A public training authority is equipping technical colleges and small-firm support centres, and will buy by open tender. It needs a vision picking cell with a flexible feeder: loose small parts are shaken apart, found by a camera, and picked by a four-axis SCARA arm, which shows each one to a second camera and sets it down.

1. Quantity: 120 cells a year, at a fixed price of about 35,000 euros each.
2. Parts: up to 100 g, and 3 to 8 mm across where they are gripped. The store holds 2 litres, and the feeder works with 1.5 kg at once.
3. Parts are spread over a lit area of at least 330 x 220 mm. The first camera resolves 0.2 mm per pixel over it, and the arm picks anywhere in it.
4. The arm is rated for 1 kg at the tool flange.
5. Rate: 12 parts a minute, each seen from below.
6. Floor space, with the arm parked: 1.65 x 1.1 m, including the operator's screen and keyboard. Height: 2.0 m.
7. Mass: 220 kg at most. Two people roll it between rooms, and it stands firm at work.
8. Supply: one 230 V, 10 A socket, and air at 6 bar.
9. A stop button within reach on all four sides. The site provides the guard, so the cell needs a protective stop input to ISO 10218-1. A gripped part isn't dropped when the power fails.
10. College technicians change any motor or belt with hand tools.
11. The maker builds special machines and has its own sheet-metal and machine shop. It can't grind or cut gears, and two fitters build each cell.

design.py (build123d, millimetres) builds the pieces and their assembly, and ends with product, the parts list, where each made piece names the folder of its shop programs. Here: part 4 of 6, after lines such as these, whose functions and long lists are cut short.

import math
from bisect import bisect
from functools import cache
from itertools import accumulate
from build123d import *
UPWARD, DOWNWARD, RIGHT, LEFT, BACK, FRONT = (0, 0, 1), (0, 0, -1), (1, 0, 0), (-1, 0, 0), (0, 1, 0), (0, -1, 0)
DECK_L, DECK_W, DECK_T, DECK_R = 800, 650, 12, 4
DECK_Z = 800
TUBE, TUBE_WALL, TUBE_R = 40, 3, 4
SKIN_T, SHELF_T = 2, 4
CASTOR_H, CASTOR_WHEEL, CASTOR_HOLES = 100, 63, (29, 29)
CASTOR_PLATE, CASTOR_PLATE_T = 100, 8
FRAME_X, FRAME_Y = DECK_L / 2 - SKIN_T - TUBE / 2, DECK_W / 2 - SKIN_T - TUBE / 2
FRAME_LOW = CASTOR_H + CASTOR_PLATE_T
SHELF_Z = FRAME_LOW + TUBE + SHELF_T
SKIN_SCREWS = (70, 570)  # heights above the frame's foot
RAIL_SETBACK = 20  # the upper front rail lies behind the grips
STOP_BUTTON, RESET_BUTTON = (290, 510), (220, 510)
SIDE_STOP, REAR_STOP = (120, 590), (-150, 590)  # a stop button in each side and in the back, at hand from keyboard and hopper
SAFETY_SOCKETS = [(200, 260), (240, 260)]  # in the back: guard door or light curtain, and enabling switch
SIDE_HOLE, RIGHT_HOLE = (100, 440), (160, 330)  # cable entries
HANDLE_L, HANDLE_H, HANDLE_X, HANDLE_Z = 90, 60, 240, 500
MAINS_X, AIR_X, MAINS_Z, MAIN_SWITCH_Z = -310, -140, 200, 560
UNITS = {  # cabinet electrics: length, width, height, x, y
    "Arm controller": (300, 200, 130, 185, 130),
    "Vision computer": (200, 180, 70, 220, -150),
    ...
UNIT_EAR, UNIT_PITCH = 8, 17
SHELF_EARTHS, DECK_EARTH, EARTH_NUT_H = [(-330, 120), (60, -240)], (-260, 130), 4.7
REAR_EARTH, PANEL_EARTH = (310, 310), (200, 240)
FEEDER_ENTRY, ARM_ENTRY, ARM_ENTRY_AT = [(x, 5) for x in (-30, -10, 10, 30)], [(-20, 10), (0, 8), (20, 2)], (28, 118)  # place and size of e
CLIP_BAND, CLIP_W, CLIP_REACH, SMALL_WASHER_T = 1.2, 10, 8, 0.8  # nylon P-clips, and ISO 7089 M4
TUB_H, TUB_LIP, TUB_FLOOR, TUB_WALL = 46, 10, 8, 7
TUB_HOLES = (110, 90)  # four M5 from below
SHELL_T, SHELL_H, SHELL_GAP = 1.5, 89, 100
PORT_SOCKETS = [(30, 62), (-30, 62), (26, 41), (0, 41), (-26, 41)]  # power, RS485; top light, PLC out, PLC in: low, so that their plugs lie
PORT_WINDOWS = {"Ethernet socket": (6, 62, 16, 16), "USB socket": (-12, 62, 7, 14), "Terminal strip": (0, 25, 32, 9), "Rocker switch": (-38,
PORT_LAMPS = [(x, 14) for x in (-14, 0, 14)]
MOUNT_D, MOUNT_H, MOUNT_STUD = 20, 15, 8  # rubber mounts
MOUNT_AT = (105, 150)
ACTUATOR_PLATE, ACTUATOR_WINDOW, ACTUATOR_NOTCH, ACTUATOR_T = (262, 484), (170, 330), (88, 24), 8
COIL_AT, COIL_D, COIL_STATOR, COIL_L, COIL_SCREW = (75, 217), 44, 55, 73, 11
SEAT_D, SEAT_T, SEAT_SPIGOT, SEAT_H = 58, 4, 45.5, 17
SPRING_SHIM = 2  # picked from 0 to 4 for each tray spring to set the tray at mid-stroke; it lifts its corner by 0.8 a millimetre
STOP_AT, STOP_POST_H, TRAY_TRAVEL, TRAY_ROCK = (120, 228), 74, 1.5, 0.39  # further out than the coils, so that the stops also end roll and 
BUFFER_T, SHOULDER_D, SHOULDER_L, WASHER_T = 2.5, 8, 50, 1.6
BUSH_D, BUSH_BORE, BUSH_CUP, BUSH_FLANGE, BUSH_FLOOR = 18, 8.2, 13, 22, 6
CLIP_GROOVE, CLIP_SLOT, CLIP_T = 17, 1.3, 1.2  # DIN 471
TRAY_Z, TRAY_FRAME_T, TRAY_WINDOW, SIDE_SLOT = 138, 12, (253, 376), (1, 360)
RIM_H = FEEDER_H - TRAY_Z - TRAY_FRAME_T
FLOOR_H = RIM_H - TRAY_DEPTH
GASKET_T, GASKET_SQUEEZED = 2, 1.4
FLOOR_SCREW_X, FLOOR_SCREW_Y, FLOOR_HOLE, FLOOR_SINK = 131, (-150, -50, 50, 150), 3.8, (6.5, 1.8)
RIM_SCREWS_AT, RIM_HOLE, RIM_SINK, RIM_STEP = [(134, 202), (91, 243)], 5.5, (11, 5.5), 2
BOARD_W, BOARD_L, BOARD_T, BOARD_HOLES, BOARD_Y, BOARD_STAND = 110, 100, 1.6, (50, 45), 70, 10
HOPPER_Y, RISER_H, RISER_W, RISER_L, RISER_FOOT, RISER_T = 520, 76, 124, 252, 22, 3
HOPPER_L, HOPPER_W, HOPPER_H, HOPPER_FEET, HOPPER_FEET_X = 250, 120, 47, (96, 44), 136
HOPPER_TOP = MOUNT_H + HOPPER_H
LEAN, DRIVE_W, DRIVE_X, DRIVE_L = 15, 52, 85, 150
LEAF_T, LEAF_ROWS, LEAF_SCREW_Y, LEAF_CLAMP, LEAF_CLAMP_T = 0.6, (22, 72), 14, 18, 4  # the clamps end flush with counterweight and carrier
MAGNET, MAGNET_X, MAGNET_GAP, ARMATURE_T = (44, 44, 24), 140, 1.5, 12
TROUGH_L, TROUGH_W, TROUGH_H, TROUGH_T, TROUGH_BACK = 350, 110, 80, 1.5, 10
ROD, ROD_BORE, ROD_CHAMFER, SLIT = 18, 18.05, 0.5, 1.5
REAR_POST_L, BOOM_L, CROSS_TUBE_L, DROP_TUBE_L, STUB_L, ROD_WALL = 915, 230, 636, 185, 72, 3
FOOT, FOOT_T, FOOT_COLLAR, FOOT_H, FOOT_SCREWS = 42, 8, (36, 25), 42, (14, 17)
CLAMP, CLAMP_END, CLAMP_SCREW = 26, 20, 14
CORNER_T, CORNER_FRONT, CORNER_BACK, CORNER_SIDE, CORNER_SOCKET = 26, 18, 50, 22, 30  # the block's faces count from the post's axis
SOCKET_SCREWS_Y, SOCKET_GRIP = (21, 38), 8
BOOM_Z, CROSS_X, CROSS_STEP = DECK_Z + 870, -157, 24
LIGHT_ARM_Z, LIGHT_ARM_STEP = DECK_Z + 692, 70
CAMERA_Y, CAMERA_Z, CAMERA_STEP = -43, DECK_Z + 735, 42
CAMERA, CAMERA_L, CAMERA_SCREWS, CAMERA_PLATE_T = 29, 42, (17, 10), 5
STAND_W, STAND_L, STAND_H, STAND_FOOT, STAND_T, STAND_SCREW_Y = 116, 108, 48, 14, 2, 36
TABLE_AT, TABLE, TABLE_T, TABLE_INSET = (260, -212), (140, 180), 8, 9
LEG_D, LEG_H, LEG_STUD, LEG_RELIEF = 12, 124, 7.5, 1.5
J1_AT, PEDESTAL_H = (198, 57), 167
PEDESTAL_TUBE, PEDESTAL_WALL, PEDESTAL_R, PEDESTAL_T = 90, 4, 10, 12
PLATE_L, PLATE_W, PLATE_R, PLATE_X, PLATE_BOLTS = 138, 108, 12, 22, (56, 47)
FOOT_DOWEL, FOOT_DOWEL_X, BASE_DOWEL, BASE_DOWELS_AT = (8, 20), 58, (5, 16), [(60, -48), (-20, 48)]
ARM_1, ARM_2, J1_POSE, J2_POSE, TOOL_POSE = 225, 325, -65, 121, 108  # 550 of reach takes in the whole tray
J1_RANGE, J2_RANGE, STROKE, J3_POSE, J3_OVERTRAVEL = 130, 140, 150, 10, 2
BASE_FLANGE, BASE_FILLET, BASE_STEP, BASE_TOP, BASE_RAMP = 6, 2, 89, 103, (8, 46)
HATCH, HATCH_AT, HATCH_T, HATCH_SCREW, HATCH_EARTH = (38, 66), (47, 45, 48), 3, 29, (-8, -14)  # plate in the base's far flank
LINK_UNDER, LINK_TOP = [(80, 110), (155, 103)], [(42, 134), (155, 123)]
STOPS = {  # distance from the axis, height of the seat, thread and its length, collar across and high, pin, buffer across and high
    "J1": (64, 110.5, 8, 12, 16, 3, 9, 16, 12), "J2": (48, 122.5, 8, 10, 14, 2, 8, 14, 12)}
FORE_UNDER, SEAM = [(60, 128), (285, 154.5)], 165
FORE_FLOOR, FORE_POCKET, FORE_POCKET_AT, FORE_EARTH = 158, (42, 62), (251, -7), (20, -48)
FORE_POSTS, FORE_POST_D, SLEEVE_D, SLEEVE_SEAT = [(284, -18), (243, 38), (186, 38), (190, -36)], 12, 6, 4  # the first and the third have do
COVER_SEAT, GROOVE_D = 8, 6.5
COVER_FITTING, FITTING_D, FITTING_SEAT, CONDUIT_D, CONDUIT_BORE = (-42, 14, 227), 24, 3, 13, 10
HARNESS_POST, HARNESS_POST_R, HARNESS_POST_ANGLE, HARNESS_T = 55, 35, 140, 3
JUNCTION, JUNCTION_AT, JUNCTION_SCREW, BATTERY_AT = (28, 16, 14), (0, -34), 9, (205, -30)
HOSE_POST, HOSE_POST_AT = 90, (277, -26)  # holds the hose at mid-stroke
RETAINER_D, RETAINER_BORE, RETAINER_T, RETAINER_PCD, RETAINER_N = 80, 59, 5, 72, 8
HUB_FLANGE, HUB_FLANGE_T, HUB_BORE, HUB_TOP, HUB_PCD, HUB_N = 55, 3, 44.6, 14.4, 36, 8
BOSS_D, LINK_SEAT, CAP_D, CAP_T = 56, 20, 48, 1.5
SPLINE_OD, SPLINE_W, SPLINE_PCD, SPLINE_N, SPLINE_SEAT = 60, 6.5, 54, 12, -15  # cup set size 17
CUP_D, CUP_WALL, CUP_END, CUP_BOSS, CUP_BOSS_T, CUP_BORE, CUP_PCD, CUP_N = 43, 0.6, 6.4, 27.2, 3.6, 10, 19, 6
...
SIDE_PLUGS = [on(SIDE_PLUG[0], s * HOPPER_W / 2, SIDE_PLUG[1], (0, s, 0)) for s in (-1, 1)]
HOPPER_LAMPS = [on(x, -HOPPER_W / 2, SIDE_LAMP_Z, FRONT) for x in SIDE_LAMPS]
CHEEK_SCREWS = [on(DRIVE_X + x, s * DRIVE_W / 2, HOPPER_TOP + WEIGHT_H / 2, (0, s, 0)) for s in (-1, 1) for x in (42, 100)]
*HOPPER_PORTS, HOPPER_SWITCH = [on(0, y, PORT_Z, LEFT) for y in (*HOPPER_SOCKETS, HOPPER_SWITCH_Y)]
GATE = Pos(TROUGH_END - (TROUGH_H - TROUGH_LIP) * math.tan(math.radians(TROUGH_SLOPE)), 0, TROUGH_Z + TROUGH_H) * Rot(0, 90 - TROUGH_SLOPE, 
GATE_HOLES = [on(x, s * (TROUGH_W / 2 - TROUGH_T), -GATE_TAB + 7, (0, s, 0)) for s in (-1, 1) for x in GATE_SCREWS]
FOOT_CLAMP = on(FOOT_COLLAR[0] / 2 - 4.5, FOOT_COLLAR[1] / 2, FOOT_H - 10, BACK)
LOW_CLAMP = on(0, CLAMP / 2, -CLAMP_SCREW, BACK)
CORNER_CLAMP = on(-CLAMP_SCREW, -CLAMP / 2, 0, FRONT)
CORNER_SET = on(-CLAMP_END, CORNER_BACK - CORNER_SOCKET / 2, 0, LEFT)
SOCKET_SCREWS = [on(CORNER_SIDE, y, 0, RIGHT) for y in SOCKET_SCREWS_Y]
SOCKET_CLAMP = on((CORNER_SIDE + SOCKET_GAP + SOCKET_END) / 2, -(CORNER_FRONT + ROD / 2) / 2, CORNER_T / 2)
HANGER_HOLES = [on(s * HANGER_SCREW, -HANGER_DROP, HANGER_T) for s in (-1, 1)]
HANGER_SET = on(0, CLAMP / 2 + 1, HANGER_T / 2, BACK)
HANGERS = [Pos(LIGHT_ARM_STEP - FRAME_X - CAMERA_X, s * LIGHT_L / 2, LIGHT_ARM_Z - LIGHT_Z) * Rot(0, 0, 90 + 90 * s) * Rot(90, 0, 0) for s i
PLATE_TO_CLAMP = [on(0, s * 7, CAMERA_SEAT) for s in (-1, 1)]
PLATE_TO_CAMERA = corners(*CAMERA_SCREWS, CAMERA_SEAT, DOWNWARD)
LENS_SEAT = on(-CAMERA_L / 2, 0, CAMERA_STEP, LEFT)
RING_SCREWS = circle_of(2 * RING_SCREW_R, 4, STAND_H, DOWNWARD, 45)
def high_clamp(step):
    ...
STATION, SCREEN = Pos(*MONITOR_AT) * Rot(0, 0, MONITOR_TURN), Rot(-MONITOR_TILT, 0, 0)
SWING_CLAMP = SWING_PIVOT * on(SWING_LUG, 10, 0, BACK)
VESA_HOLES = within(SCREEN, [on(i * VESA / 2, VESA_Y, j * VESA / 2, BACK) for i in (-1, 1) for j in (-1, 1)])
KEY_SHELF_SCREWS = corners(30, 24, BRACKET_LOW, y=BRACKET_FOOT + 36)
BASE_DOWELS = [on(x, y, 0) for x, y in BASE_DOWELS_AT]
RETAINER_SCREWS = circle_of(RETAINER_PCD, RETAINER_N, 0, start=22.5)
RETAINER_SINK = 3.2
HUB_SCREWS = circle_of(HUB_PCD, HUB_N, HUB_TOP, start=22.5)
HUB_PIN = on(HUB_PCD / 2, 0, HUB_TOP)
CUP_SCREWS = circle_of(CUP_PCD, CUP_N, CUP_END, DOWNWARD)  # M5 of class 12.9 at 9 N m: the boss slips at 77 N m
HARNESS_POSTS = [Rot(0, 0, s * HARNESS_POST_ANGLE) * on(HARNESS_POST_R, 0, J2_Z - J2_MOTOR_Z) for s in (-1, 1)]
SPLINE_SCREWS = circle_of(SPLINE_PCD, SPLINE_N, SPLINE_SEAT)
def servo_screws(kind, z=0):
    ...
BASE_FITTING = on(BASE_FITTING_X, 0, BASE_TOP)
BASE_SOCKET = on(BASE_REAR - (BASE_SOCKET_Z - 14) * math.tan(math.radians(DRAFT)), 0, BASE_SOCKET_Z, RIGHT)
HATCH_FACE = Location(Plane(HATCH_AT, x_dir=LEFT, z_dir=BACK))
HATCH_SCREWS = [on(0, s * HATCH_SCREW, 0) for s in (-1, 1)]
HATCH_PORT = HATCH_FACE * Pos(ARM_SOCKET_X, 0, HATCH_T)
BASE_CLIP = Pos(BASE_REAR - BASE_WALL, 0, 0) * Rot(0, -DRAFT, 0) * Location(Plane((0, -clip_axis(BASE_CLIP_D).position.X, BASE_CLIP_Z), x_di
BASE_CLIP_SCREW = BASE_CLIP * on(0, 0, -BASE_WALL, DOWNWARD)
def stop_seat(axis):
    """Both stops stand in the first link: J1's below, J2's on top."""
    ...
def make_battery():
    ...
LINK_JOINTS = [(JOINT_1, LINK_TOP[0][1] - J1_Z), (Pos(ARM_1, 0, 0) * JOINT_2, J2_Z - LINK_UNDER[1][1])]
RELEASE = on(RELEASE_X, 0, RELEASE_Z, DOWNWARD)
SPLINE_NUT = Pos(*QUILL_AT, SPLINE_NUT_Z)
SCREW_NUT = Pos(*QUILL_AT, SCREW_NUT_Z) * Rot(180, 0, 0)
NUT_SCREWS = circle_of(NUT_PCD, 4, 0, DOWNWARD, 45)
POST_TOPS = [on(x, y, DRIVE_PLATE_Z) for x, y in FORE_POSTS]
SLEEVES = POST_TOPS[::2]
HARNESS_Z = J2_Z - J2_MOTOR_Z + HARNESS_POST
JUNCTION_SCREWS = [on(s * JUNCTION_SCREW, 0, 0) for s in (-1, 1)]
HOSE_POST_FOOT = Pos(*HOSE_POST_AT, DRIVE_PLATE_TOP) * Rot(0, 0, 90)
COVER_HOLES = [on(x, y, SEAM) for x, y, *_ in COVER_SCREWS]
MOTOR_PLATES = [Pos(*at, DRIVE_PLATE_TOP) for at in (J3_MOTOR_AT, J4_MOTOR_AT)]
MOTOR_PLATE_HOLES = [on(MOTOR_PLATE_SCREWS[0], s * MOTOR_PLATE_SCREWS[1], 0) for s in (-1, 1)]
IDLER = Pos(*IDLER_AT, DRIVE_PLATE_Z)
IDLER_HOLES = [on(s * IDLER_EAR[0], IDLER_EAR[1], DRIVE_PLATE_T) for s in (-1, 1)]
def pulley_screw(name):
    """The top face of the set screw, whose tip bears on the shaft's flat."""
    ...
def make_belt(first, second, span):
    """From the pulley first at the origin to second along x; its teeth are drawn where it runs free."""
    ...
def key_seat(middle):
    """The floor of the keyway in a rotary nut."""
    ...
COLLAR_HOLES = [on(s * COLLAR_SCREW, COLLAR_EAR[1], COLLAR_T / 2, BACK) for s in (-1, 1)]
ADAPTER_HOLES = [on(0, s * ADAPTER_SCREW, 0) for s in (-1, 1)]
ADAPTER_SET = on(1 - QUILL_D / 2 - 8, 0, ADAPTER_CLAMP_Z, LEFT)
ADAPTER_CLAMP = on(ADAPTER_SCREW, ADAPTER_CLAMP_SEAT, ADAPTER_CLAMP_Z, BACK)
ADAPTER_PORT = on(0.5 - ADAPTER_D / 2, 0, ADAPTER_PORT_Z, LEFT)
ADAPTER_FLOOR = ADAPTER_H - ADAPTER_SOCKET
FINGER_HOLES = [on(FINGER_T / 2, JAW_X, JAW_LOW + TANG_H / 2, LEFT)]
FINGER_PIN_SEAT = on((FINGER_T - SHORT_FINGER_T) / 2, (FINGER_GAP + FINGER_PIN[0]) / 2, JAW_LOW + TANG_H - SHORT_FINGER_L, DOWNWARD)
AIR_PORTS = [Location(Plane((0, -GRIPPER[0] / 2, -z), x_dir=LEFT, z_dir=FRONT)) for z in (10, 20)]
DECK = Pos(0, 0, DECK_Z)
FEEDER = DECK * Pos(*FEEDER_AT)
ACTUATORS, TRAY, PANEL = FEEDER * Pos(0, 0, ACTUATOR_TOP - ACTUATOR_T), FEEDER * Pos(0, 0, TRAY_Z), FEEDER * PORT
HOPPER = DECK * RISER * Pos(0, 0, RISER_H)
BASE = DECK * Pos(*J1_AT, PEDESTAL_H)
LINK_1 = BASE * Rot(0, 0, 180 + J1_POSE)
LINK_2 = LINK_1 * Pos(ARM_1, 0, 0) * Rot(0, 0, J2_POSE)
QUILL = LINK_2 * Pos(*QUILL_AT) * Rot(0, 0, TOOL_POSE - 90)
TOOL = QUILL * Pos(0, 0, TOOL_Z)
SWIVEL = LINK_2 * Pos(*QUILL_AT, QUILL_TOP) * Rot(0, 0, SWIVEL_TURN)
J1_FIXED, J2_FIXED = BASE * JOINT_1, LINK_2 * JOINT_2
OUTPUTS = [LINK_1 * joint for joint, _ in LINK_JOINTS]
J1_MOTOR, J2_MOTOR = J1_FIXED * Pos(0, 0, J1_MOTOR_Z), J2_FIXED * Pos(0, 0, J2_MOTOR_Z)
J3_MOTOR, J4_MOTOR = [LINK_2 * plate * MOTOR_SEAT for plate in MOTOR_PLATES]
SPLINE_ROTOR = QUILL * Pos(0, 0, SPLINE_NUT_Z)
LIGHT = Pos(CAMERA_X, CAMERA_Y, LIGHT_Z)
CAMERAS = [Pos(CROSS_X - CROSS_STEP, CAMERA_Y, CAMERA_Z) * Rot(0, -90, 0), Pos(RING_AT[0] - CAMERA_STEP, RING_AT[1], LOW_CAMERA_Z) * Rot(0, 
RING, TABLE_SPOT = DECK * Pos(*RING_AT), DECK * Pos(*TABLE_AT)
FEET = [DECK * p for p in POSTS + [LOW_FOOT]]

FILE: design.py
CORNERS = [Pos(-FRAME_X, -FRAME_Y, BOOM_Z), Pos(-FRAME_X, FRAME_Y, BOOM_Z) * Rot(180, 0, 0)]
CROSS_CLAMPS = [Pos(CROSS_X, s * FRAME_Y, BOOM_Z) for s in (-1, 1)] + [Pos(CROSS_X - CROSS_STEP, CAMERA_Y, BOOM_Z + CROSS_STEP) * Rot(0, 90, 0)]
LIGHT_ARMS = [Pos(-FRAME_X, s * FRAME_Y, LIGHT_ARM_Z) * Rot(0, 90, 0) for s in (-1, 1)]
CASTORS = corners(FRAME_X + (TUBE - CASTOR_PLATE) / 2, FRAME_Y + (TUBE - CASTOR_PLATE) / 2, 0)
FRONT_FACE, LEFT_FACE, REAR_FACE, RIGHT_FACE = [Rot(0, 0, -90 * k) * Pos(0, -half, FRAME_LOW) * Rot(90, 0, 0) for k, half in enumerate((DECK_W / 2, DECK_L / 2) * 2)]
RAIL_LEVELS = (FRAME_LOW + TUBE / 2, DECK_Z - DECK_T - TUBE / 2)
ALONG_X, ALONG_Y, FLIP = Rot(0, 90, 0) * Rot(0, 0, 90), Rot(-90, 0, 0) * Rot(0, 0, 180), Rot(180, 0, 0)
SOCKET_DEPTH = CORNER_BACK - CORNER_SOCKET
LEGS = [Pos(i * FRAME_X, j * FRAME_Y, FRAME_LOW) * Rot(0, 0, 90 * k) for k, (i, j) in enumerate(((1, 1), (-1, 1), (-1, -1), (1, -1)))]
LONG_RAILS = [Pos(TUBE / 2 - FRAME_X, y, z) * ALONG_X for z, front in zip(RAIL_LEVELS, (-FRAME_Y, RAIL_SETBACK - FRAME_Y)) for y in (front, FRAME_Y)]
SHORT_RAILS = [Pos(s * FRAME_X, TUBE / 2 - FRAME_Y, z) * ALONG_Y for z in RAIL_LEVELS for s in (-1, 1)]
MULLION = Pos(FRAME_X, POLE_AT[1], FRAME_LOW + TUBE) * Rot(0, 0, 90)
POLE_FOOT, POLE = RIGHT_FACE * POLE_SEAT, Pos(DECK_L / 2 + POLE_PLATE_T, POLE_AT[1], POLE_Z)
POLE_TIES = [Pos(*POLE_AT, z) for z in (MONITOR_AT[2] - 60, POLE_Z + POLE_BEND + 10)] + [POLE * Pos(x, 0, 0) * Rot(0, 90, 0) for x in (POLE_REACH - POLE_BEND - 10, POLE_BEND)]

RIVETED = {  # the rivet nuts in each tube
    **{f"Frame leg-{k}": within(leg, LEG_NUTS) for k, leg in enumerate(LEGS, 1)}, "Mullion-1": within(MULLION, MULLION_NUTS),
    **{f"Long rail-{k}": within(LONG_RAILS[k - 1], rail_nuts(FRAME_X)) for k in (2, 3, 4)}, **{f"Short rail-{k}": within(rail, rail_nuts(FRAME_Y)) for k, rail in enumerate(SHORT_RAILS, 1)}}
EARTH_STUDS = [  # the inner face, and the sheet's thickness: two in the shelf, and one in each panel
    *[(Pos(x, y, SHELF_Z), SHELF_T) for x, y in SHELF_EARTHS],
    *[(face * Pos(x, y, -SKIN_T) * FLIP, SKIN_T) for face, (x, y) in ((REAR_FACE, REAR_EARTH), (FRONT_FACE, PANEL_EARTH), (LEFT_FACE, PANEL_EARTH), (RIGHT_FACE, PANEL_EARTH))]]
STOP_BUTTONS = [FRONT_FACE * Pos(*STOP_BUTTON), LEFT_FACE * Pos(*SIDE_STOP), RIGHT_FACE * Pos(-SIDE_STOP[0], SIDE_STOP[1]), REAR_FACE * Pos(*REAR_STOP)]
MAIN_SWITCH, RESET_SWITCH = REAR_FACE * Pos(-MAINS_X, MAIN_SWITCH_Z), FRONT_FACE * Pos(*RESET_BUTTON)
FEEDER_POWER, FEEDER_BUS, FEEDER_LIGHT, *FEEDER_PLC = [PANEL * Pos(x, y, SHELL_T) for x, y in PORT_SOCKETS]
HOPPER_PLC, HOPPER_NEXT, HOPPER_BUS, HOPPER_USB, HOPPER_POWER = within(HOPPER, HOPPER_PORTS)
SAFEGUARDS = [REAR_FACE * Pos(x, y) for x, y in SAFETY_SOCKETS]
COLLARS = [QUILL * Pos(0, 0, z) for z in (SPLINE_NUT_Z - J3_POSE - J3_OVERTRAVEL - BUMPER_T - COLLAR_T, QUILL_TOP - COLLAR_T)]
COLLAR_HALVES = within(COLLARS, [Rot(0, 0, 0), Rot(0, 0, 180)])
HARNESS, CONNECTOR = [LINK_2 * Pos(*spot[:2], HARNESS_Z) for spot in (COVER_FITTING, JUNCTION_AT)]
HOSE_CLIP = LINK_2 * HOSE_POST_FOOT * Pos(0, 0, HOSE_POST)
RIM = TRAY * Pos(0, 0, TRAY_FRAME_T)
JAWS = [TOOL, TOOL * Rot(0, 0, 180)]
PULLEY_AT = {
    "Spline pulley": QUILL * Pos(0, 0, LOW_BELT_Z), "Screw pulley": LINK_2 * Pos(*QUILL_AT, HIGH_BELT_Z),
    "J3 motor pulley": LINK_2 * Pos(*J3_MOTOR_AT, HIGH_BELT_Z) * Rot(0, 0, 180), "J4 motor pulley": LINK_2 * Pos(*J4_MOTOR_AT, HIGH_BELT_Z) * Rot(0, 0, 180),
    "Large idler pulley": LINK_2 * Pos(*IDLER_AT, HIGH_BELT_Z), "Small idler pulley": LINK_2 * Pos(*IDLER_AT, LOW_BELT_Z + PULLEY_W) * FLIP}
BELTS = {  # small pulley and its place, large pulley and its place, height. J4 is geared 7.7 to 1; at its peak its belts pull 68 and 157 N
    "J3 belt": ("J3 motor pulley", J3_MOTOR_AT, "Screw pulley", QUILL_AT, HIGH_BELT_Z),
    "J4 motor belt": ("J4 motor pulley", J4_MOTOR_AT, "Large idler pulley", IDLER_AT, HIGH_BELT_Z),
    "J4 spline belt": ("Small idler pulley", IDLER_AT, "Spline pulley", QUILL_AT, LOW_BELT_Z)}


def belt_place(name):
    _, a, _, b, z = BELTS[name]
    return [LINK_2 * Pos(*a, z) * Rot(0, 0, math.degrees(math.atan2(b[1] - a[1], b[0] - a[0])))]


def belt_shape(name):
    small, a, large, b, _ = BELTS[name]
    return make_belt(small, large, math.dist(a, b))


def with_screw(name):
    return {name: [PULLEY_AT[name]], "Pulley set screw, thread lock": [PULLEY_AT[name] * pulley_screw(name)]}


def joint_fixed(joint, kind, face, ring_turn=Pos()):
    """What stands still in joint 1 or 2."""
    return {"Roller bearing outer ring": [joint], "Bearing ring": [joint * ring_turn], "Circular spline": [joint], "Flange O-ring": [joint * Pos(0, 0, HOUSING_END - 0.375 * ORING_CORD)],
            f"{kind[0]} ring screw, thread lock": within(joint * ring_turn, RETAINER_SCREWS, RETAINER_T - RETAINER_SINK), "Circular spline screw, thread lock": within(joint, SPLINE_SCREWS),
            f"{kind[0]} motor screw, thread lock": within(joint, servo_screws(kind[1], face), SERVOS[kind[1]][5])}


def joint_rotor(joint):
    return {"Wave generator": [joint], "Generator washer": [joint * Pos(0, 0, SPLINE_SEAT)], "Generator screw, thread lock": [joint * Pos(0, 0, SPLINE_SEAT + 1)]}


PLACES = {
    "frame": {
        "Deck": [DECK], "Deck screw": within(DECK, DECK_SCREWS),
        "Frame leg": LEGS, "Long rail": LONG_RAILS, "Short rail": SHORT_RAILS, "Mullion": [MULLION], "Rivet nut": [nut for nuts in RIVETED.values() for nut in nuts],
        "Castor plate": lifted(CASTORS, CASTOR_H), "Castor": CASTORS, "Castor screw": within(lifted(CASTORS, CASTOR_H), CASTOR_SCREWS, 3),
        "Shelf": [Pos(0, 0, SHELF_Z)], "Shelf screw": lifted(DECK_SCREWS[:2], SHELF_Z),
        "Earth screw": [face * Pos(0, 0, -t) * FLIP for face, t in EARTH_STUDS], "Earth nut": [face * Pos(0, 0, k * EARTH_NUT_H) for face, _ in EARTH_STUDS for k in (0, 1)],
        "Deck earth screw": [DECK * on(*DECK_EARTH, -DECK_T, DOWNWARD)], "Frame earth screw": RIVETED["Long rail-2"],
        "Cable entry": [DECK * Pos(*FEEDER_CABLE_WAY)], "Arm cable entry": [DECK * Pos(*ARM_CABLE_WAY)], "Deck grommet": [DECK * Pos(*RING_CABLE_WAY)], "Camera window": [RING],
        **{name: [Pos(x, y, SHELF_Z)] for name, (*_, x, y) in UNITS.items()},
        "Unit screw, thread lock": [Pos(x, y, SHELF_Z + 2) * p for length, width, _, x, y in UNITS.values() for p in unit_holes(length, width)],
        "Front panel": [FRONT_FACE], "Side panel": [LEFT_FACE], "Pole panel": [RIGHT_FACE], "Rear panel": [REAR_FACE],
        "Panel screw": [face * Pos(s * x, y) for face, x in ((FRONT_FACE, FRAME_X), (LEFT_FACE, FRAME_Y), (REAR_FACE, FRAME_X), (RIGHT_FACE, FRAME_Y)) for s in (-1, 1) for y in SKIN_SCREWS],
        "Recessed handle": [REAR_FACE * Pos(s * HANDLE_X, HANDLE_Z) for s in (-1, 1)],
        "Emergency stop button": STOP_BUTTONS, "Main switch": [MAIN_SWITCH], "Reset button": [RESET_SWITCH], "Switch nut": within([*STOP_BUTTONS, MAIN_SWITCH, RESET_SWITCH], [FLIP * Pos(0, 0, SKIN_T)]),
        "Grommet": [LEFT_FACE * Pos(*SIDE_HOLE), RIGHT_FACE * Pos(*RIGHT_HOLE), REAR_FACE * Pos(-AIR_X, MAINS_Z)],
        "Cord gland": [REAR_FACE * Pos(-MAINS_X, MAINS_Z)], "Gland nut": [REAR_FACE * Pos(-MAINS_X, MAINS_Z, -SKIN_T) * FLIP],

        "Feeder base": [FEEDER], "Feeder screw": within(FEEDER, corners(*TUB_HOLES, -DECK_T, DOWNWARD)), "Feeder shell": [FEEDER],
        "Clinch nut": [p * FLIP for p in within(PANEL, PORT_SCREWS[2], -SHELL_T)], "Connector plate": [PANEL], "Connector plate screw": within(PANEL, sum(PORT_SCREWS, []), SHELL_T),
        "Power socket": [FEEDER_POWER, HOPPER_POWER], "Data socket": [FEEDER_BUS, HOPPER_NEXT, HOPPER_BUS, HOPPER_USB], "Signal socket": [FEEDER_LIGHT, *FEEDER_PLC, HOPPER_PLC], "Safety socket": SAFEGUARDS,
        "Socket nut": [PANEL * Pos(x, y) * FLIP for x, y in PORT_SOCKETS] + within(SAFEGUARDS, [FLIP], SKIN_T),
        **{name: [PANEL * Pos(x, y, SHELL_T)] for name, (x, y, *_) in PORT_WINDOWS.items()}, "Signal lamp": [PANEL * Pos(x, y, SHELL_T) for x, y in PORT_LAMPS],
        "Power plug": [FEEDER_POWER, HOPPER_POWER], "Data plug": [FEEDER_BUS, HOPPER_BUS], "Signal plug": [FEEDER_LIGHT], "Ethernet plug": [PANEL * Pos(*PORT_WINDOWS["Ethernet socket"][:2], SHELL_T)],
        "Socket cap": [*FEEDER_PLC, HOPPER_PLC, HOPPER_NEXT, HOPPER_USB, *SAFEGUARDS],
        "Rubber mount": [p * FLIP for p in within(FEEDER, TUB_MOUNTS, MOUNT_H)] + within(HOPPER, corners(*HOPPER_FEET, 0, x=HOPPER_FEET_X)),
        "Actuator plate": [ACTUATORS], "Lead grommet": within(ACTUATORS, LEAD_HOLES), "Actuator plate screw, thread lock": within(ACTUATORS, corners(*MOUNT_AT, ACTUATOR_T)),
        "Spring seat": within(ACTUATORS, corners(*COIL_AT, ACTUATOR_T)), "Stator screw, thread lock": within(within(ACTUATORS, corners(*COIL_AT, 0, DOWNWARD)), COIL_SCREWS),
        "Voice coil stator": within(ACTUATORS, corners(*COIL_AT, ACTUATOR_T + SEAT_H)), "Spring shim": within(ACTUATORS, corners(*COIL_AT, ACTUATOR_T + SEAT_T)),
        "Tray spring": within(ACTUATORS, corners(*COIL_AT, ACTUATOR_T + SEAT_T + SPRING_SHIM)),
        "Stop post": within(ACTUATORS, STOP_POSTS), "Tray buffer": within(ACTUATORS, STOP_POSTS, STOP_POST_H), "Guide screw, thread lock": within(ACTUATORS, STOP_POSTS, STOP_POST_H),
        "Spring washer": within(ACTUATORS, STOP_POSTS, STOP_POST_H + SHOULDER_L - WASHER_T), "Counter spring": within(TRAY, corners(*STOP_AT, BUSH_LOW + BUSH_FLOOR)),
        "Pillar": within(FEEDER, TUB_POSTS, -TUB_FLOOR - LEG_H) + within(DECK, DECK_STUDS), "Backlight": [FEEDER * Pos(0, 0, TUB_FLOOR + LEG_H)],
        "Pillar screw": within(FEEDER, TUB_POSTS) + within(DECK, DECK_STUDS, LEG_H + TABLE_T),
        "Board standoff": within(FEEDER, TUB_STANDOFFS), "Driver board": [FEEDER * Pos(0, BOARD_Y, TUB_FLOOR + BOARD_STAND)], "Board screw": within(FEEDER, TUB_STANDOFFS, BOARD_STAND + BOARD_T),

        "Hopper riser": [DECK * RISER], "Riser screw": within(DECK * RISER, RISER_HOLES, RISER_T), "Hopper mount screw, thread lock": within(HOPPER, corners(*HOPPER_FEET, -RISER_T, DOWNWARD, x=HOPPER_FEET_X)),
        "Hopper base": [HOPPER], "Hopper switch": [HOPPER * HOPPER_SWITCH], "Hopper side plug": within(HOPPER, SIDE_PLUGS), "Hopper lamp": within(HOPPER, HOPPER_LAMPS),
        "Counterweight": [HOPPER], "Counterweight screw, thread lock": within(HOPPER, WEIGHT_SCREWS, HOPPER_TOP - HOPPER_ROOF),
        "Hopper driver": [HOPPER], "Hopper driver screw, thread lock": within(HOPPER, DRIVER_SCREWS, HOPPER_TOP - HOPPER_ROOF),
        "Hopper magnet": [HOPPER], "Magnet screw, thread lock": within(HOPPER, MAGNET_SCREWS, MAGNET[2]),
        "Leaf spring": within(HOPPER, LEAF_FACES), "Leaf clamp": within(within(HOPPER, LEAF_FACES), [Pos(0, LEAF_ROWS[0], LEAF_T)]),
        "Leaf screw, thread lock": within(within(HOPPER, LEAF_FACES), LEAF_SCREWS[0], LEAF_T + LEAF_CLAMP_T),
        "Hopper cheek": [HOPPER, HOPPER * Pos(0, -DRIVE_W - TROUGH_T, 0)], "Cheek screw, thread lock": within(HOPPER, CHEEK_SCREWS, TROUGH_T),

        "Post foot": FEET, "Foot screw": within(FEET, FOOT_HOLES, FOOT_T), "Foot clamp screw": within(FEET, [FOOT_CLAMP]),
        "Front post": FEET[:1], "Rear post": FEET[1:2], "Camera stub": FEET[2:],
        "Corner clamp": CORNERS, "Corner clamp screw": within(CORNERS, [CORNER_CLAMP]), "Socket set screw": within(CORNERS, [CORNER_SET], ROD / 2 + 10 - CLAMP_END),
        "Boom socket": CORNERS, "Boom socket screw": within(CORNERS, SOCKET_SCREWS, SOCKET_GRIP), "Boom clamp screw": within(CORNERS, [SOCKET_CLAMP]),
        "Boom": [Pos(CORNER_SIDE - FRAME_X, s * FRAME_Y, BOOM_Z) * ALONG_X for s in (-1, 1)], "Tie tube": [Pos(-FRAME_X, SOCKET_DEPTH - FRAME_Y, BOOM_Z) * ALONG_Y],
        "Cross rod": [Pos(CROSS_X, -CROSS_TUBE_L / 2, BOOM_Z + CROSS_STEP) * ALONG_Y], "Light tube": [Pos(LIGHT_ARM_STEP - FRAME_X, -CROSS_TUBE_L / 2, LIGHT_ARM_Z) * ALONG_Y],
        "Drop tube": [Pos(CROSS_X - CROSS_STEP, CAMERA_Y, BOOM_Z + CROSS_STEP + CLAMP / 2 - DROP_TUBE_L)],
        "Cross clamp": CROSS_CLAMPS, "Light arm": LIGHT_ARMS, "Camera clamp": CAMERAS,
        "Clamp screw": within(CROSS_CLAMPS, [LOW_CLAMP, high_clamp(CROSS_STEP)]) + within(LIGHT_ARMS, [LOW_CLAMP, high_clamp(LIGHT_ARM_STEP)]) + within(CAMERAS, [LOW_CLAMP]),
        "Top light frame": [LIGHT], "Top light diffuser": [LIGHT], "Light hanger": within(LIGHT, HANGERS),
        "Hanger screw": within(within(LIGHT, HANGERS), HANGER_HOLES), "Hanger set screw": within(within(LIGHT, HANGERS), [HANGER_SET]),
        "Camera plate": CAMERAS, "Camera plate screw": within(CAMERAS, PLATE_TO_CLAMP, CAMERA_PLATE_T), "Camera": CAMERAS, "Camera screw": within(CAMERAS, PLATE_TO_CAMERA), "Lens": within(CAMERAS, [LENS_SEAT]),
        "Cable tie": [Pos(-255, -FRAME_Y, BOOM_Z) * ALONG_X * Rot(0, 0, -50), Pos(CROSS_X, -170, BOOM_Z + CROSS_STEP) * ALONG_Y * Rot(0, 0, -80)],
        "Ring stand": [RING], "Ring stand screw": within(RING, STAND_HOLES, STAND_T), "Ring light housing": [RING * Pos(0, 0, STAND_H)], "Ring light diffuser": [RING * Pos(0, 0, STAND_H)],
        "Ring light screw": within(RING, RING_SCREWS, STAND_T), "Table top": [TABLE_SPOT * Pos(0, 0, LEG_H)],
        "Monitor case": [STATION], "Monitor screen": [STATION], "Monitor bracket": [STATION], "Monitor screw": within(STATION, VESA_HOLES, BRACKET_T + SWING_PLATE_T),
        "Pole plate": [POLE_FOOT], "Pole screw": within(POLE_FOOT, POLE_HOLES, POLE_PLATE_T), "Monitor pole": [POLE], "Pole cap": [Pos(*POLE_AT, POLE_TOP)], "Pole cable tie": POLE_TIES,
        "Monitor arm": [STATION], "Monitor arm clamp screw": [STATION * SWING_CLAMP],
        "Keyboard shelf": [STATION], "Keyboard shelf screw": within(STATION, KEY_SHELF_SCREWS, KEY_SHELF_T), "Keyboard": [STATION * Pos(*KEYBOARD_AT, BRACKET_LOW + KEY_SHELF_T)],

        "Pedestal foot": [BASE * Pos(0, 0, PEDESTAL_T - PEDESTAL_H)], "Pedestal tube": [BASE * Pos(PLATE_X, 0, PEDESTAL_T - PEDESTAL_H)], "Pedestal top": [BASE],
        "Pedestal screw": within(BASE, PLATE_HOLES, PEDESTAL_T + WASHER_T - PEDESTAL_H), "Pedestal washer": within(BASE, PLATE_HOLES, PEDESTAL_T - PEDESTAL_H),
        "Pedestal dowel": within(BASE, FOOT_DOWELS, -PEDESTAL_H - FOOT_DOWEL[1] / 2), "Base dowel": within(BASE, BASE_DOWELS, -BASE_DOWEL[1] / 2), "Base screw": within(BASE, PLATE_HOLES, BASE_FLANGE),
        "Base hatch": [BASE * HATCH_FACE], "Hatch screw": within(BASE * HATCH_FACE, HATCH_SCREWS, HATCH_T), "Arm socket": [BASE * HATCH_PORT], "Arm plug": [BASE * HATCH_PORT],
        "Arm earth screw": [BASE * HATCH_FACE * on(*HATCH_EARTH, 0, DOWNWARD)], "Harness clip": [BASE * BASE_CLIP], "Harness clip screw": [BASE * BASE_CLIP_SCREW],
        "Clip washer": [BASE * BASE_CLIP * Pos(0, 0, 2 * CLIP_BAND)], "Harness clip nut": [BASE * BASE_CLIP * Pos(0, 0, 2 * CLIP_BAND + SMALL_WASHER_T)],
        "Arm base": [BASE], "Conduit fitting": [BASE * BASE_FITTING], "Base socket": [BASE * BASE_SOCKET],
        "J1 motor flange": [J1_FIXED], "J1 motor": [J1_MOTOR], **joint_fixed(J1_FIXED, ("J1", "200 W"), J1_MOTOR_Z)},
    "tray": {
        "Moving frame": [TRAY], "Tray floor": [RIM], "Floor screw, thread lock": within(RIM, FLOOR_SCREWS, FLOOR_H - FLOOR_SINK[1]),
        "Tray rim": [RIM], "Rim washer": within(RIM, RIM_SCREWS, RIM_H - RIM_SINK[1]), "Rim screw, thread lock": within(RIM, RIM_SCREWS, RIM_H - RIM_SINK[1] + SMALL_WASHER_T),
        "Floor gasket": [RIM * Pos(0, 0, FLOOR_H + GASKET_SQUEEZED)], "Guide bush": within(TRAY, corners(*STOP_AT, 0)), "Bush circlip": within(TRAY, corners(*STOP_AT, -CLIP_T)),
        "Spring seat": within(TRAY, corners(*COIL_AT, 0, DOWNWARD)), "Mover screw, thread lock": within(within(TRAY, corners(*COIL_AT, TRAY_FRAME_T)), COIL_SCREWS),
        "Voice coil mover": within(ACTUATORS, corners(*COIL_AT, ACTUATOR_T + SEAT_H))},
    "trough": {
        "Carrier": [HOPPER], "Hopper armature": [HOPPER], "Armature screw, thread lock": within(HOPPER, ARMATURE_SCREWS, -6),
        "Leaf clamp": within(within(HOPPER, LEAF_FACES), [Pos(0, LEAF_ROWS[1], LEAF_T)]), "Leaf screw, thread lock": within(within(HOPPER, LEAF_FACES), LEAF_SCREWS[1], LEAF_T + LEAF_CLAMP_T),
        "Trough": [HOPPER], "Trough bracket": within(HOPPER, ANGLES), "Trough screw, thread lock": within(within(HOPPER, ANGLES), TROUGH_SCREWS, TROUGH_T),
        "Gate": [HOPPER * GATE], "Gate screw": within(HOPPER * GATE, GATE_HOLES, TROUGH_T),
        "Gate nut": [p * FLIP for p in within(HOPPER * GATE, GATE_HOLES, -TROUGH_T)]},
    "J1 rotor": {"J1 motor shaft": [J1_MOTOR], **joint_rotor(J1_FIXED)},
    "first link": {
        "First link": [LINK_1], "Output hub": OUTPUTS, "Flexspline": OUTPUTS, "Cup clamp": OUTPUTS, "Roller bearing inner ring": OUTPUTS, "Bearing shim": OUTPUTS,
        "Cup screw, thread lock": within(OUTPUTS, CUP_SCREWS, CUP_BOSS_T + CUP_CLAMP_T), "Hub screw, thread lock": within(OUTPUTS, HUB_SCREWS, LINK_SEAT - HUB_TOP),
        "Hub dowel": within(OUTPUTS, [HUB_PIN], -HUB_DOWEL[1] / 2), "Joint cap": [LINK_1 * joint * Pos(0, 0, top) for joint, top in LINK_JOINTS], "V-ring": [LINK_1 * Pos(ARM_1, 0, LINK_TOP[1][1])],
        **{f"{axis} stop {name}": [LINK_1 * stop_seat(axis)] for axis in STOPS for name in ("pin", "buffer")}},
    "J2 rotor": {"J2 motor shaft": [J2_MOTOR], **joint_rotor(J2_FIXED)},

    "second link": {
        "Second link": [LINK_2], "Arm cover": [LINK_2], "Cover screw": within(LINK_2, COVER_HOLES, COVER_SEAT), "Conduit fitting": [HARNESS * Pos(0, 0, HARNESS_T)], "Cord grip": [HARNESS * FLIP],
        "Harness plate": [LINK_2], "Harness post": within(LINK_2, HARNESS_POSTS), "Harness plate screw, thread lock": within(LINK_2, HARNESS_POSTS, HARNESS_POST + HARNESS_T),
        "Harness connector": [CONNECTOR], "Connector screw, thread lock": within(CONNECTOR, JUNCTION_SCREWS, HARNESS_T), "Brake release button": [LINK_2 * RELEASE],
        "Hose post": [LINK_2 * HOSE_POST_FOOT], "Hose clip": [HOSE_CLIP], "Clip washer": [HOSE_CLIP * Pos(0, 0, 2 * CLIP_BAND)], "Hose clip screw, thread lock": [HOSE_CLIP * Pos(0, 0, 2 * CLIP_BAND + SMALL_WASHER_T)],
        "Arm earth screw": [LINK_2 * on(*FORE_EARTH, SEAM)], "Encoder battery": [LINK_2 * Pos(*BATTERY_AT, DRIVE_PLATE_TOP) * Rot(0, 0, 90)],
        "J2 motor flange": [J2_FIXED], "J2 motor": [J2_MOTOR], **joint_fixed(J2_FIXED, ("J2", "100 W"), J2_MOTOR_Z, J2_RING_TURN),
        "J2 flange screw, thread lock": [p * FLIP for p in within(J2_FIXED, RETAINER_SCREWS, J2_MOTOR_Z)],
        "Spline nut ring": [LINK_2 * SPLINE_NUT], "Screw nut ring": [LINK_2 * SCREW_NUT], "Nut ring screw, thread lock": within([LINK_2 * SPLINE_NUT, LINK_2 * SCREW_NUT], NUT_SCREWS),
        "Drive plate": [LINK_2], "Drive plate screw, thread lock": within(LINK_2, POST_TOPS, DRIVE_PLATE_T), "Dowel sleeve": within(LINK_2, SLEEVES, 0.5 - SLEEVE_SEAT), "Motor plate": within(LINK_2, MOTOR_PLATES),
        "Tension screw, thread lock": within(within(LINK_2, MOTOR_PLATES), MOTOR_PLATE_HOLES, MOTOR_PLATE_T) + within(LINK_2 * IDLER, IDLER_HOLES, IDLER_EAR_T),
        "J3 motor": [J3_MOTOR], "J4 motor": [J4_MOTOR], "Belt motor screw, thread lock": within([J3_MOTOR, J4_MOTOR], servo_screws("100 W"), SERVOS["100 W"][5]),
        "Idler housing": [LINK_2 * IDLER], "Idler spacer": [LINK_2 * IDLER], "Idler bearing outer ring": [LINK_2 * IDLER * Pos(0, 0, z) for z in (0, IDLER_H - IDLER_BEARING[2])],
        **{name: belt_place(name) for name in BELTS}},
    "spline nut": {"Spline nut": [SPLINE_ROTOR], "Pulley key": [PULLEY_AT["Spline pulley"] * key_seat(PULLEY_W / 2)], **with_screw("Spline pulley")},
    "screw nut": {"Screw nut": [LINK_2 * SCREW_NUT], "Pulley key": [PULLEY_AT["Screw pulley"] * key_seat(PULLEY_W / 2)], **with_screw("Screw pulley")},
    "J3 rotor": {"J3 motor shaft": [J3_MOTOR], **with_screw("J3 motor pulley")},
    "J4 rotor": {"J4 motor shaft": [J4_MOTOR], **with_screw("J4 motor pulley")},
    "idler": {
        "Idler shaft": [LINK_2 * IDLER], "Idler bearing inner ring": [LINK_2 * IDLER * Pos(0, 0, z) for z in (0, IDLER_H - IDLER_BEARING[2])],
        **with_screw("Large idler pulley"), **with_screw("Small idler pulley"), "Pulley set screw, thread lock": [PULLEY_AT[n] * pulley_screw(n) for n in ("Large idler pulley", "Small idler pulley")]},
    "quill": {
        "Quill": [QUILL], "Stop collar": COLLAR_HALVES, "Collar screw, thread lock": within(COLLAR_HALVES, COLLAR_HOLES[1:]),
        "Quill buffer": [COLLARS[0] * Pos(0, 0, COLLAR_T), COLLARS[1] * Pos(0, 0, -BUMPER_T)], "Tool adapter": [TOOL], "Adapter set screw, thread lock": [TOOL * ADAPTER_SET],
        "Adapter clamp screw": [TOOL * ADAPTER_CLAMP], "Quill O-ring": [TOOL * Pos(0, 0, ADAPTER_FLOOR - ADAPTER_SEAL[1] / 2)], "Hose nipple": [TOOL * ADAPTER_PORT],
        "Tool dowel": [TOOL * Pos(*TOOL_DOWEL_AT, 0.5 - TOOL_DOWEL[1] / 2)], "Swivel stem": [QUILL * Pos(0, 0, QUILL_TOP)],
        "Gripper body": [TOOL], "Gripper screw, thread lock": within(TOOL, ADAPTER_HOLES, ADAPTER_SEAT), "Speed controller": within(TOOL, AIR_PORTS[:1]), "Exhaust throttle": within(TOOL, AIR_PORTS[1:])},
    "swivel": {"Swivel elbow": [SWIVEL]},
    "pinion": {"Gripper pinion": [TOOL]},
    "left jaw": {"Gripper jaw": JAWS[:1], "Short finger": JAWS[:1], "Finger pin": within(JAWS[0], [FINGER_PIN_SEAT], FINGER_L - SHORT_FINGER_L - FINGER_PIN[1]),
                 "Finger screw, thread lock": within(JAWS[0], FINGER_HOLES, SHORT_FINGER_T)},
    "right jaw": {"Gripper jaw": JAWS[1:], "Finger": JAWS[1:], "Finger screw, thread lock": within(JAWS[1], FINGER_HOLES, FINGER_T)},
}
SCREWS = {
    "Deck screw": ("ISO10642", 5, 25), "Deck earth screw": ("ISO4762", 5, 10), "Frame earth screw": ("ISO4762", 5, 12), "Castor screw": ("ISO4762", 6, 10), "Shelf screw": ("ISO7380", 5, 16), "Earth screw": ("ISO7380", 5, 16),
    "Unit screw, thread lock": ("ISO4762", 4, 6), "Panel screw": ("ISO7380", 5, 12),
    "Feeder screw": ("ISO4762", 5, 20), "Connector plate screw": ("ISO7380", 3, 8), "Actuator plate screw, thread lock": ("ISO4762", 6, 16), "Stator screw, thread lock": ("ISO10642", 4, 35),
    "Pillar screw": ("ISO10642", 6, 20), "Board screw": ("ISO7380", 3, 6), "Floor screw, thread lock": ("ISO7380", 3, 25), "Rim screw, thread lock": ("ISO4762", 4, 50), "Mover screw, thread lock": ("ISO10642", 4, 40),
    "Riser screw": ("ISO4762", 6, 12), "Hopper mount screw, thread lock": ("ISO4762", 6, 10), "Counterweight screw, thread lock": ("ISO4762", 6, 20), "Hopper driver screw, thread lock": ("ISO4762", 4, 16),
    "Magnet screw, thread lock": ("ISO4762", 4, 30), "Leaf screw, thread lock": ("ISO7380", 5, 12), "Cheek screw, thread lock": ("ISO7380", 4, 8), "Armature screw, thread lock": ("ISO4762", 4, 20), "Trough screw, thread lock": ("ISO7380", 4, 10), "Gate screw": ("ISO7380", 3, 8),
    "Foot screw": ("ISO4762", 4, 16), "Foot clamp screw": ("ISO4762", 4, 25), "Corner clamp screw": ("ISO4762", 4, 20), "Socket set screw": ("ISO4026", 6, 10), "Clamp screw": ("ISO7380", 4, 25),
    "Boom socket screw": ("ISO4762", 4, 16), "Boom clamp screw": ("ISO7380", 4, 25), "Pole screw": ("ISO4762", 5, 20), "Monitor arm clamp screw": ("ISO4762", 6, 20),
    "Hanger screw": ("ISO4762", 3, 16), "Hanger set screw": ("ISO4026", 4, 5), "Camera plate screw": ("ISO10642", 3, 12), "Camera screw": ("ISO4762", 3, 8),
    "Ring stand screw": ("ISO7380", 4, 10), "Ring light screw": ("ISO4762", 3, 8), "Monitor screw": ("ISO4762", 4, 12), "Keyboard shelf screw": ("ISO7380", 4, 6),
    "Pedestal screw": ("ISO4762", 6, 25), "Base screw": ("ISO4762", 8, 16), "Hatch screw": ("ISO10642", 3, 10), "Arm earth screw": ("ISO7380", 4, 5), "Harness plate screw, thread lock": ("ISO7380", 4, 10),
    "Harness clip screw": ("ISO7380", 4, 16), "Hose clip screw, thread lock": ("ISO7380", 4, 10), "Connector screw, thread lock": ("ISO7380", 3, 8),
    "J1 ring screw, thread lock": ("ISO4762", 3, 30), "J2 ring screw, thread lock": ("ISO4762", 3, 10), "J2 flange screw, thread lock": ("ISO4762", 3, 20),
    "Circular spline screw, thread lock": ("ISO4762", 3, 12), "J1 motor screw, thread lock": ("ISO4762", 4, 12), "J2 motor screw, thread lock": ("ISO4762", 4, 10),
    "Generator screw, thread lock": ("ISO4762", 4, 8), "Cup screw, thread lock": ("ISO4762", 5, 16), "Hub screw, thread lock": ("ISO4762", 4, 12), "Cover screw": ("ISO4762", 3, 16),
    "Nut ring screw, thread lock": ("ISO7380", 3, 12), "Drive plate screw, thread lock": ("ISO4762", 4, 20), "Tension screw, thread lock": ("ISO4762", 4, 12), "Belt motor screw, thread lock": ("ISO4762", 4, 8), "Pulley set screw, thread lock": ("ISO4026", 3, 4),
    "Collar screw, thread lock": ("ISO4762", 3, 10), "Adapter set screw, thread lock": ("ISO4026", 4, 8), "Adapter clamp screw": ("ISO4762", 4, 16), "Gripper screw, thread lock": ("ISO4762", 3, 10), "Finger screw, thread lock": ("ISO7380", 3, 8)}


def places(name):
    return [place for body in PLACES.values() for place in body.get(name, [])]


def copies(name, piece=None):
    piece = make_screw(*SCREWS[name]) if piece is None else piece
    return [place * piece for place in places(name)]


# ---------------------------------------------------------------- What the product's description is put together from
def every(name, *numbers):
    return [f"{name}-{k}" for k in numbers or range(1, len(places(name)) + 1)]


def at(frame, *point):
    return tuple((frame * Pos(*point)).position)


def way(frame, *direction):
    return tuple((frame * Pos(*direction)).position - frame.position)


def put(name, direction, travel, *numbers):
    return {"put": every(name, *numbers), "from": direction, "travel": travel}


def together(names, direction, travel):
    return {"put": names, "from": direction, "travel": travel}


def along(name, travel, *numbers):
    """Steps for copies that each come in along their own z."""
    steps = {}
    for copy in every(name, *numbers):
        steps.setdefault(tuple(round(v, 6) + 0.0 for v in way(places(name)[int(copy.rpartition("-")[2]) - 1], 0, 0, 1)), []).append(copy)
    return [together(names, direction, travel) for direction, names in steps.items()]


def screw_in(name, *numbers):
    return along(name, SCREWS[name][2] + 1, *numbers)


def span(first, last):
    return range(first, last + 1)


def group(name, steps, direction, travel):
    return [{"group": name, "steps": steps}, together(["@" + name], direction, travel)]


def pairs(first, second, join):
    return [[a, b, join] for a, b in zip(first, second * len(first) if len(second) == 1 else second)]


def made(material, finish, **more):
    return {"material": material, "finish": finish, **more}


def bought(name, material, finish, grams, tapped=(), **more):
    return {"bought": name, "material": material, "finish": finish, "grams": grams, **({"threads": list(tapped)} if tapped else {}), **more}


def joint_steps(k, joint):
    """Output and drive of joint k, each built aside, and closed by the bearing ring."""
    out, back, share = way(joint, 0, 0, 1), way(joint, 0, 0, -1), lambda n: span((k - 1) * n + 1, k * n)
    # The thread lock also seals the tapped holes that run through to the reducer's grease
    output = [{"put": every("Output hub", k)}, put("Flexspline", back, 30, k), put("Cup clamp", back, 40, k), *screw_in("Cup screw, thread lock", *share(CUP_N)), put("Hub dowel", out, 10, k),
              together(every("Roller bearing inner ring", k) + every("Roller bearing outer ring", k), out, 30), put("Bearing shim", out, 20, k)]
    drive = [{"put": [f"J{k} motor flange-1"]}, together([f"J{k} motor-1", f"J{k} motor shaft-1"], back, 30), *screw_in(f"J{k} motor screw, thread lock"), put("Wave generator", out, 20, k),
             put("Generator washer", out, 10, k), *screw_in("Generator screw, thread lock", k), put("Circular spline", out, 20, k), *screw_in("Circular spline screw, thread lock", *share(SPLINE_N)), put("Flange O-ring", out, 20, k)]
    return [*group(f"J{k} output", output, out, 40), put("Bearing ring", out, 30, k), *group(f"J{k} drive", drive, back, 100), *screw_in(f"J{k} ring screw, thread lock")]


def belt_motor_steps(k, axis, screw):
    steps = [{"put": every("Motor plate", k)}, together([f"{axis} motor-1", f"{axis} motor shaft-1"], UPWARD, 40), *screw_in("Belt motor screw, thread lock", 2 * k - 1, 2 * k),
             put(f"{axis} motor pulley", DOWNWARD, 30), *screw_in("Pulley set screw, thread lock", screw)]
    return [*group(f"{axis} drive", steps, UPWARD, 60), *screw_in("Tension screw, thread lock", 2 * k - 1, 2 * k)]


def earth_steps(*studs):
    return [*screw_in("Earth screw", *studs), *along("Earth nut", 15, *[2 * k - 1 for k in studs]), *along("Earth nut", 15, *[2 * k for k in studs])]


def stop_button_steps(k):
    return [*along("Emergency stop button", 35, k), *along("Switch nut", 35, k)]


def camera_steps(k, direction):
    side = way(CAMERAS[k - 1], 0, 0, 1)
    steps = [{"put": every("Camera clamp", k)}, put("Camera plate", side, 10, k), *screw_in("Camera plate screw", 2 * k - 1, 2 * k), put("Camera", side, 10, k),
             *screw_in("Camera screw", *span(4 * k - 3, 4 * k)), *along("Lens", 10, k)]
    return [*group(f"camera {k}", steps, direction, 80), *screw_in("Clamp screw", 10 + k)]


def run(frame, *points, body="frame"):
    """Points of a cable in a frame: (x, y, z), with its direction there if that is fixed."""
    return [(body, at(frame, *p[:3]), way(frame, *p[3]) if p[3:] else None) for p in points]


def cable(d, *runs, finish="black rubber"):
    points = [p for stretch in runs for p in stretch]
    chord = lambda k: (Vector(points[k + 1][1]) - Vector(points[k][1])).normalized()
    return {"d": d, "finish": finish, "through": [[body, place, heading or tuple((chord(k - 1) + chord(k)).normalized())] for k, (body, place, heading) in enumerate(points)]}


def unit_socket(name, k, rise, heading):
    length, _, height, x, y = UNITS[name]
    return run(Pos(x, y, SHELF_Z), ((k - (unit_sockets(length) - 1) / 2) * UNIT_PITCH, 0, height + rise, heading))


def from_unit(name, k):
    return unit_socket(name, k, 0, UPWARD) + unit_socket(name, k, 190 + 9 * k - UNITS[name][2], UPWARD)


def to_unit(name, k):
    return unit_socket(name, k, 190 + 9 * k - UNITS[name][2], DOWNWARD) + unit_socket(name, k, 0, DOWNWARD)


def over(x, y):
    """The values of J1 and J2 that bring the quill over a point."""
    dx, dy = x - J1_AT[0], y - J1_AT[1]
    elbow = math.acos((dx * dx + dy * dy - ARM_1 ** 2 - ARM_2 ** 2) / (2 * ARM_1 * ARM_2))
    shoulder = math.atan2(-dy, -dx) - math.atan2(ARM_2 * math.sin(elbow), ARM_1 + ARM_2 * math.cos(elbow))
    return {"J1": round(math.degrees(shoulder) - J1_POSE, 1), "J2": round(math.degrees(elbow) - J2_POSE, 1)}


def wrist(turn):
    """The hose holds the swivel's elbow still while the quill turns."""
    return {"J4": turn, "swivel": -turn}


def hinge(name, parent, body, frame, **more):
    return {"name": name, "type": "hinge", "on": parent, "moves": body, "at": at(frame, 0, 0, 0), "axis": UPWARD, **more}


if __name__ == "__main__":
    assembly = Compound(children=[
        *copies("Deck", make_deck()),  # Deck
        *copies("Deck screw"),  # Deck screw
        *copies("Frame leg", make_frame_leg()),  # Frame leg
        *copies("Long rail", make_rail(FRAME_X)),  # Long rail
        *copies("Short rail", make_rail(FRAME_Y)),  # Short rail
        *copies("Mullion", make_mullion()),  # Mullion
        *copies("Rivet nut", make_rivet_nut()),  # Rivet nut
        *copies("Castor plate", make_castor_plate()),  # Castor plate
        *copies("Castor", make_castor()),  # Castor
        *copies("Castor screw"),  # Castor screw
        *copies("Shelf", make_shelf()),  # Shelf
        *copies("Shelf screw"),  # Shelf screw
        *copies("Earth screw"),  # Earth screw
        *copies("Earth nut", make_nut(5, 8, EARTH_NUT_H)),  # Earth nut
        *copies("Deck earth screw"),  # Deck earth screw
        *copies("Frame earth screw"),  # Frame earth screw
        *copies("Cable entry", make_cable_entry(FEEDER_ENTRY)),  # Cable entry
        *copies("Arm cable entry", make_cable_entry(ARM_ENTRY)),  # Arm cable entry
        *copies("Deck grommet", make_deck_grommet()),  # Deck grommet
        *copies("Camera window", make_pane()),  # Camera window
        *copies("Arm controller", make_unit(*UNITS["Arm controller"][:3])),  # Arm controller
        *copies("Vision computer", make_unit(*UNITS["Vision computer"][:3])),  # Vision computer
        *copies("Power supply", make_unit(*UNITS["Power supply"][:3])),  # Power supply
        *copies("Light controller", make_unit(*UNITS["Light controller"][:3])),  # Light controller
        *copies("Safety block", make_unit(*UNITS["Safety block"][:3])),  # Safety block
        *copies("Gripper valve", make_unit(*UNITS["Gripper valve"][:3])),  # Gripper valve
        *copies("Encoder battery", make_battery()),  # Encoder battery
        *copies("Unit screw, thread lock"),  # Unit screw, thread lock
        *copies("Front panel", make_front_panel()),  # Front panel
        *copies("Pole panel", make_pole_panel()),  # Pole panel
        *copies("Side panel", make_side_panel()),  # Side panel
        *copies("Rear panel", make_rear_panel()),  # Rear panel
        *copies("Panel screw"),  # Panel screw
        *copies("Recessed handle", make_snap_in(HANDLE_L, HANDLE_H, SKIN_T, 20)),  # Recessed handle
        *copies("Emergency stop button", make_button(40)),  # Emergency stop button
        *copies("Main switch", make_button(32)),  # Main switch
        *copies("Reset button", make_button(24)),  # Reset button
        *copies("Switch nut", make_nut(22, 27, 5)),  # Switch nut
        *copies("Grommet", make_grommet()),  # Grommet
        *copies("Cord gland", make_cord_gland()),  # Cord gland
        *copies("Gland nut", make_nut(20, 26, 6)),  # Gland nut
        *copies("Feeder base", make_feeder_base()),  # Feeder base
        *copies("Feeder screw"),  # Feeder screw
        *copies("Feeder shell", make_shell()),  # Feeder shell
        *copies("Clinch nut", make_clinch_nut()),  # Clinch nut
        *copies("Connector plate", make_connector_plate()),  # Connector plate
        *copies("Connector plate screw"),  # Connector plate screw
        *copies("Power socket", make_panel_socket("Power")),  # Power socket
        *copies("Data socket", make_panel_socket("Data")),  # Data socket
        *copies("Signal socket", make_panel_socket("Signal")),  # Signal socket
        *copies("Safety socket", make_panel_socket("Safety")),  # Safety socket
        *copies("Socket nut", make_nut(12, 18, 6)),  # Socket nut
        *copies("Ethernet socket", make_snap_in(*PORT_WINDOWS["Ethernet socket"][2:], SHELL_T, 10)),  # Ethernet socket
        *copies("USB socket", make_snap_in(*PORT_WINDOWS["USB socket"][2:], SHELL_T, 10)),  # USB socket
        *copies("Terminal strip", make_snap_in(*PORT_WINDOWS["Terminal strip"][2:], SHELL_T, 10)),  # Terminal strip
        *copies("Rocker switch", make_snap_in(*PORT_WINDOWS["Rocker switch"][2:], SHELL_T, 10, False)),  # Rocker switch
        *copies("Signal lamp", make_lamp()),  # Signal lamp
        *copies("Power plug", make_round_plug("Power")),  # Power plug
        *copies("Data plug", make_round_plug("Data")),  # Data plug
        *copies("Signal plug", make_round_plug("Signal")),  # Signal plug
        *copies("Socket cap", make_socket_cap()),  # Socket cap
        *copies("Ethernet plug", make_latched_plug(*PORT_WINDOWS["Ethernet socket"][2:])),  # Ethernet plug
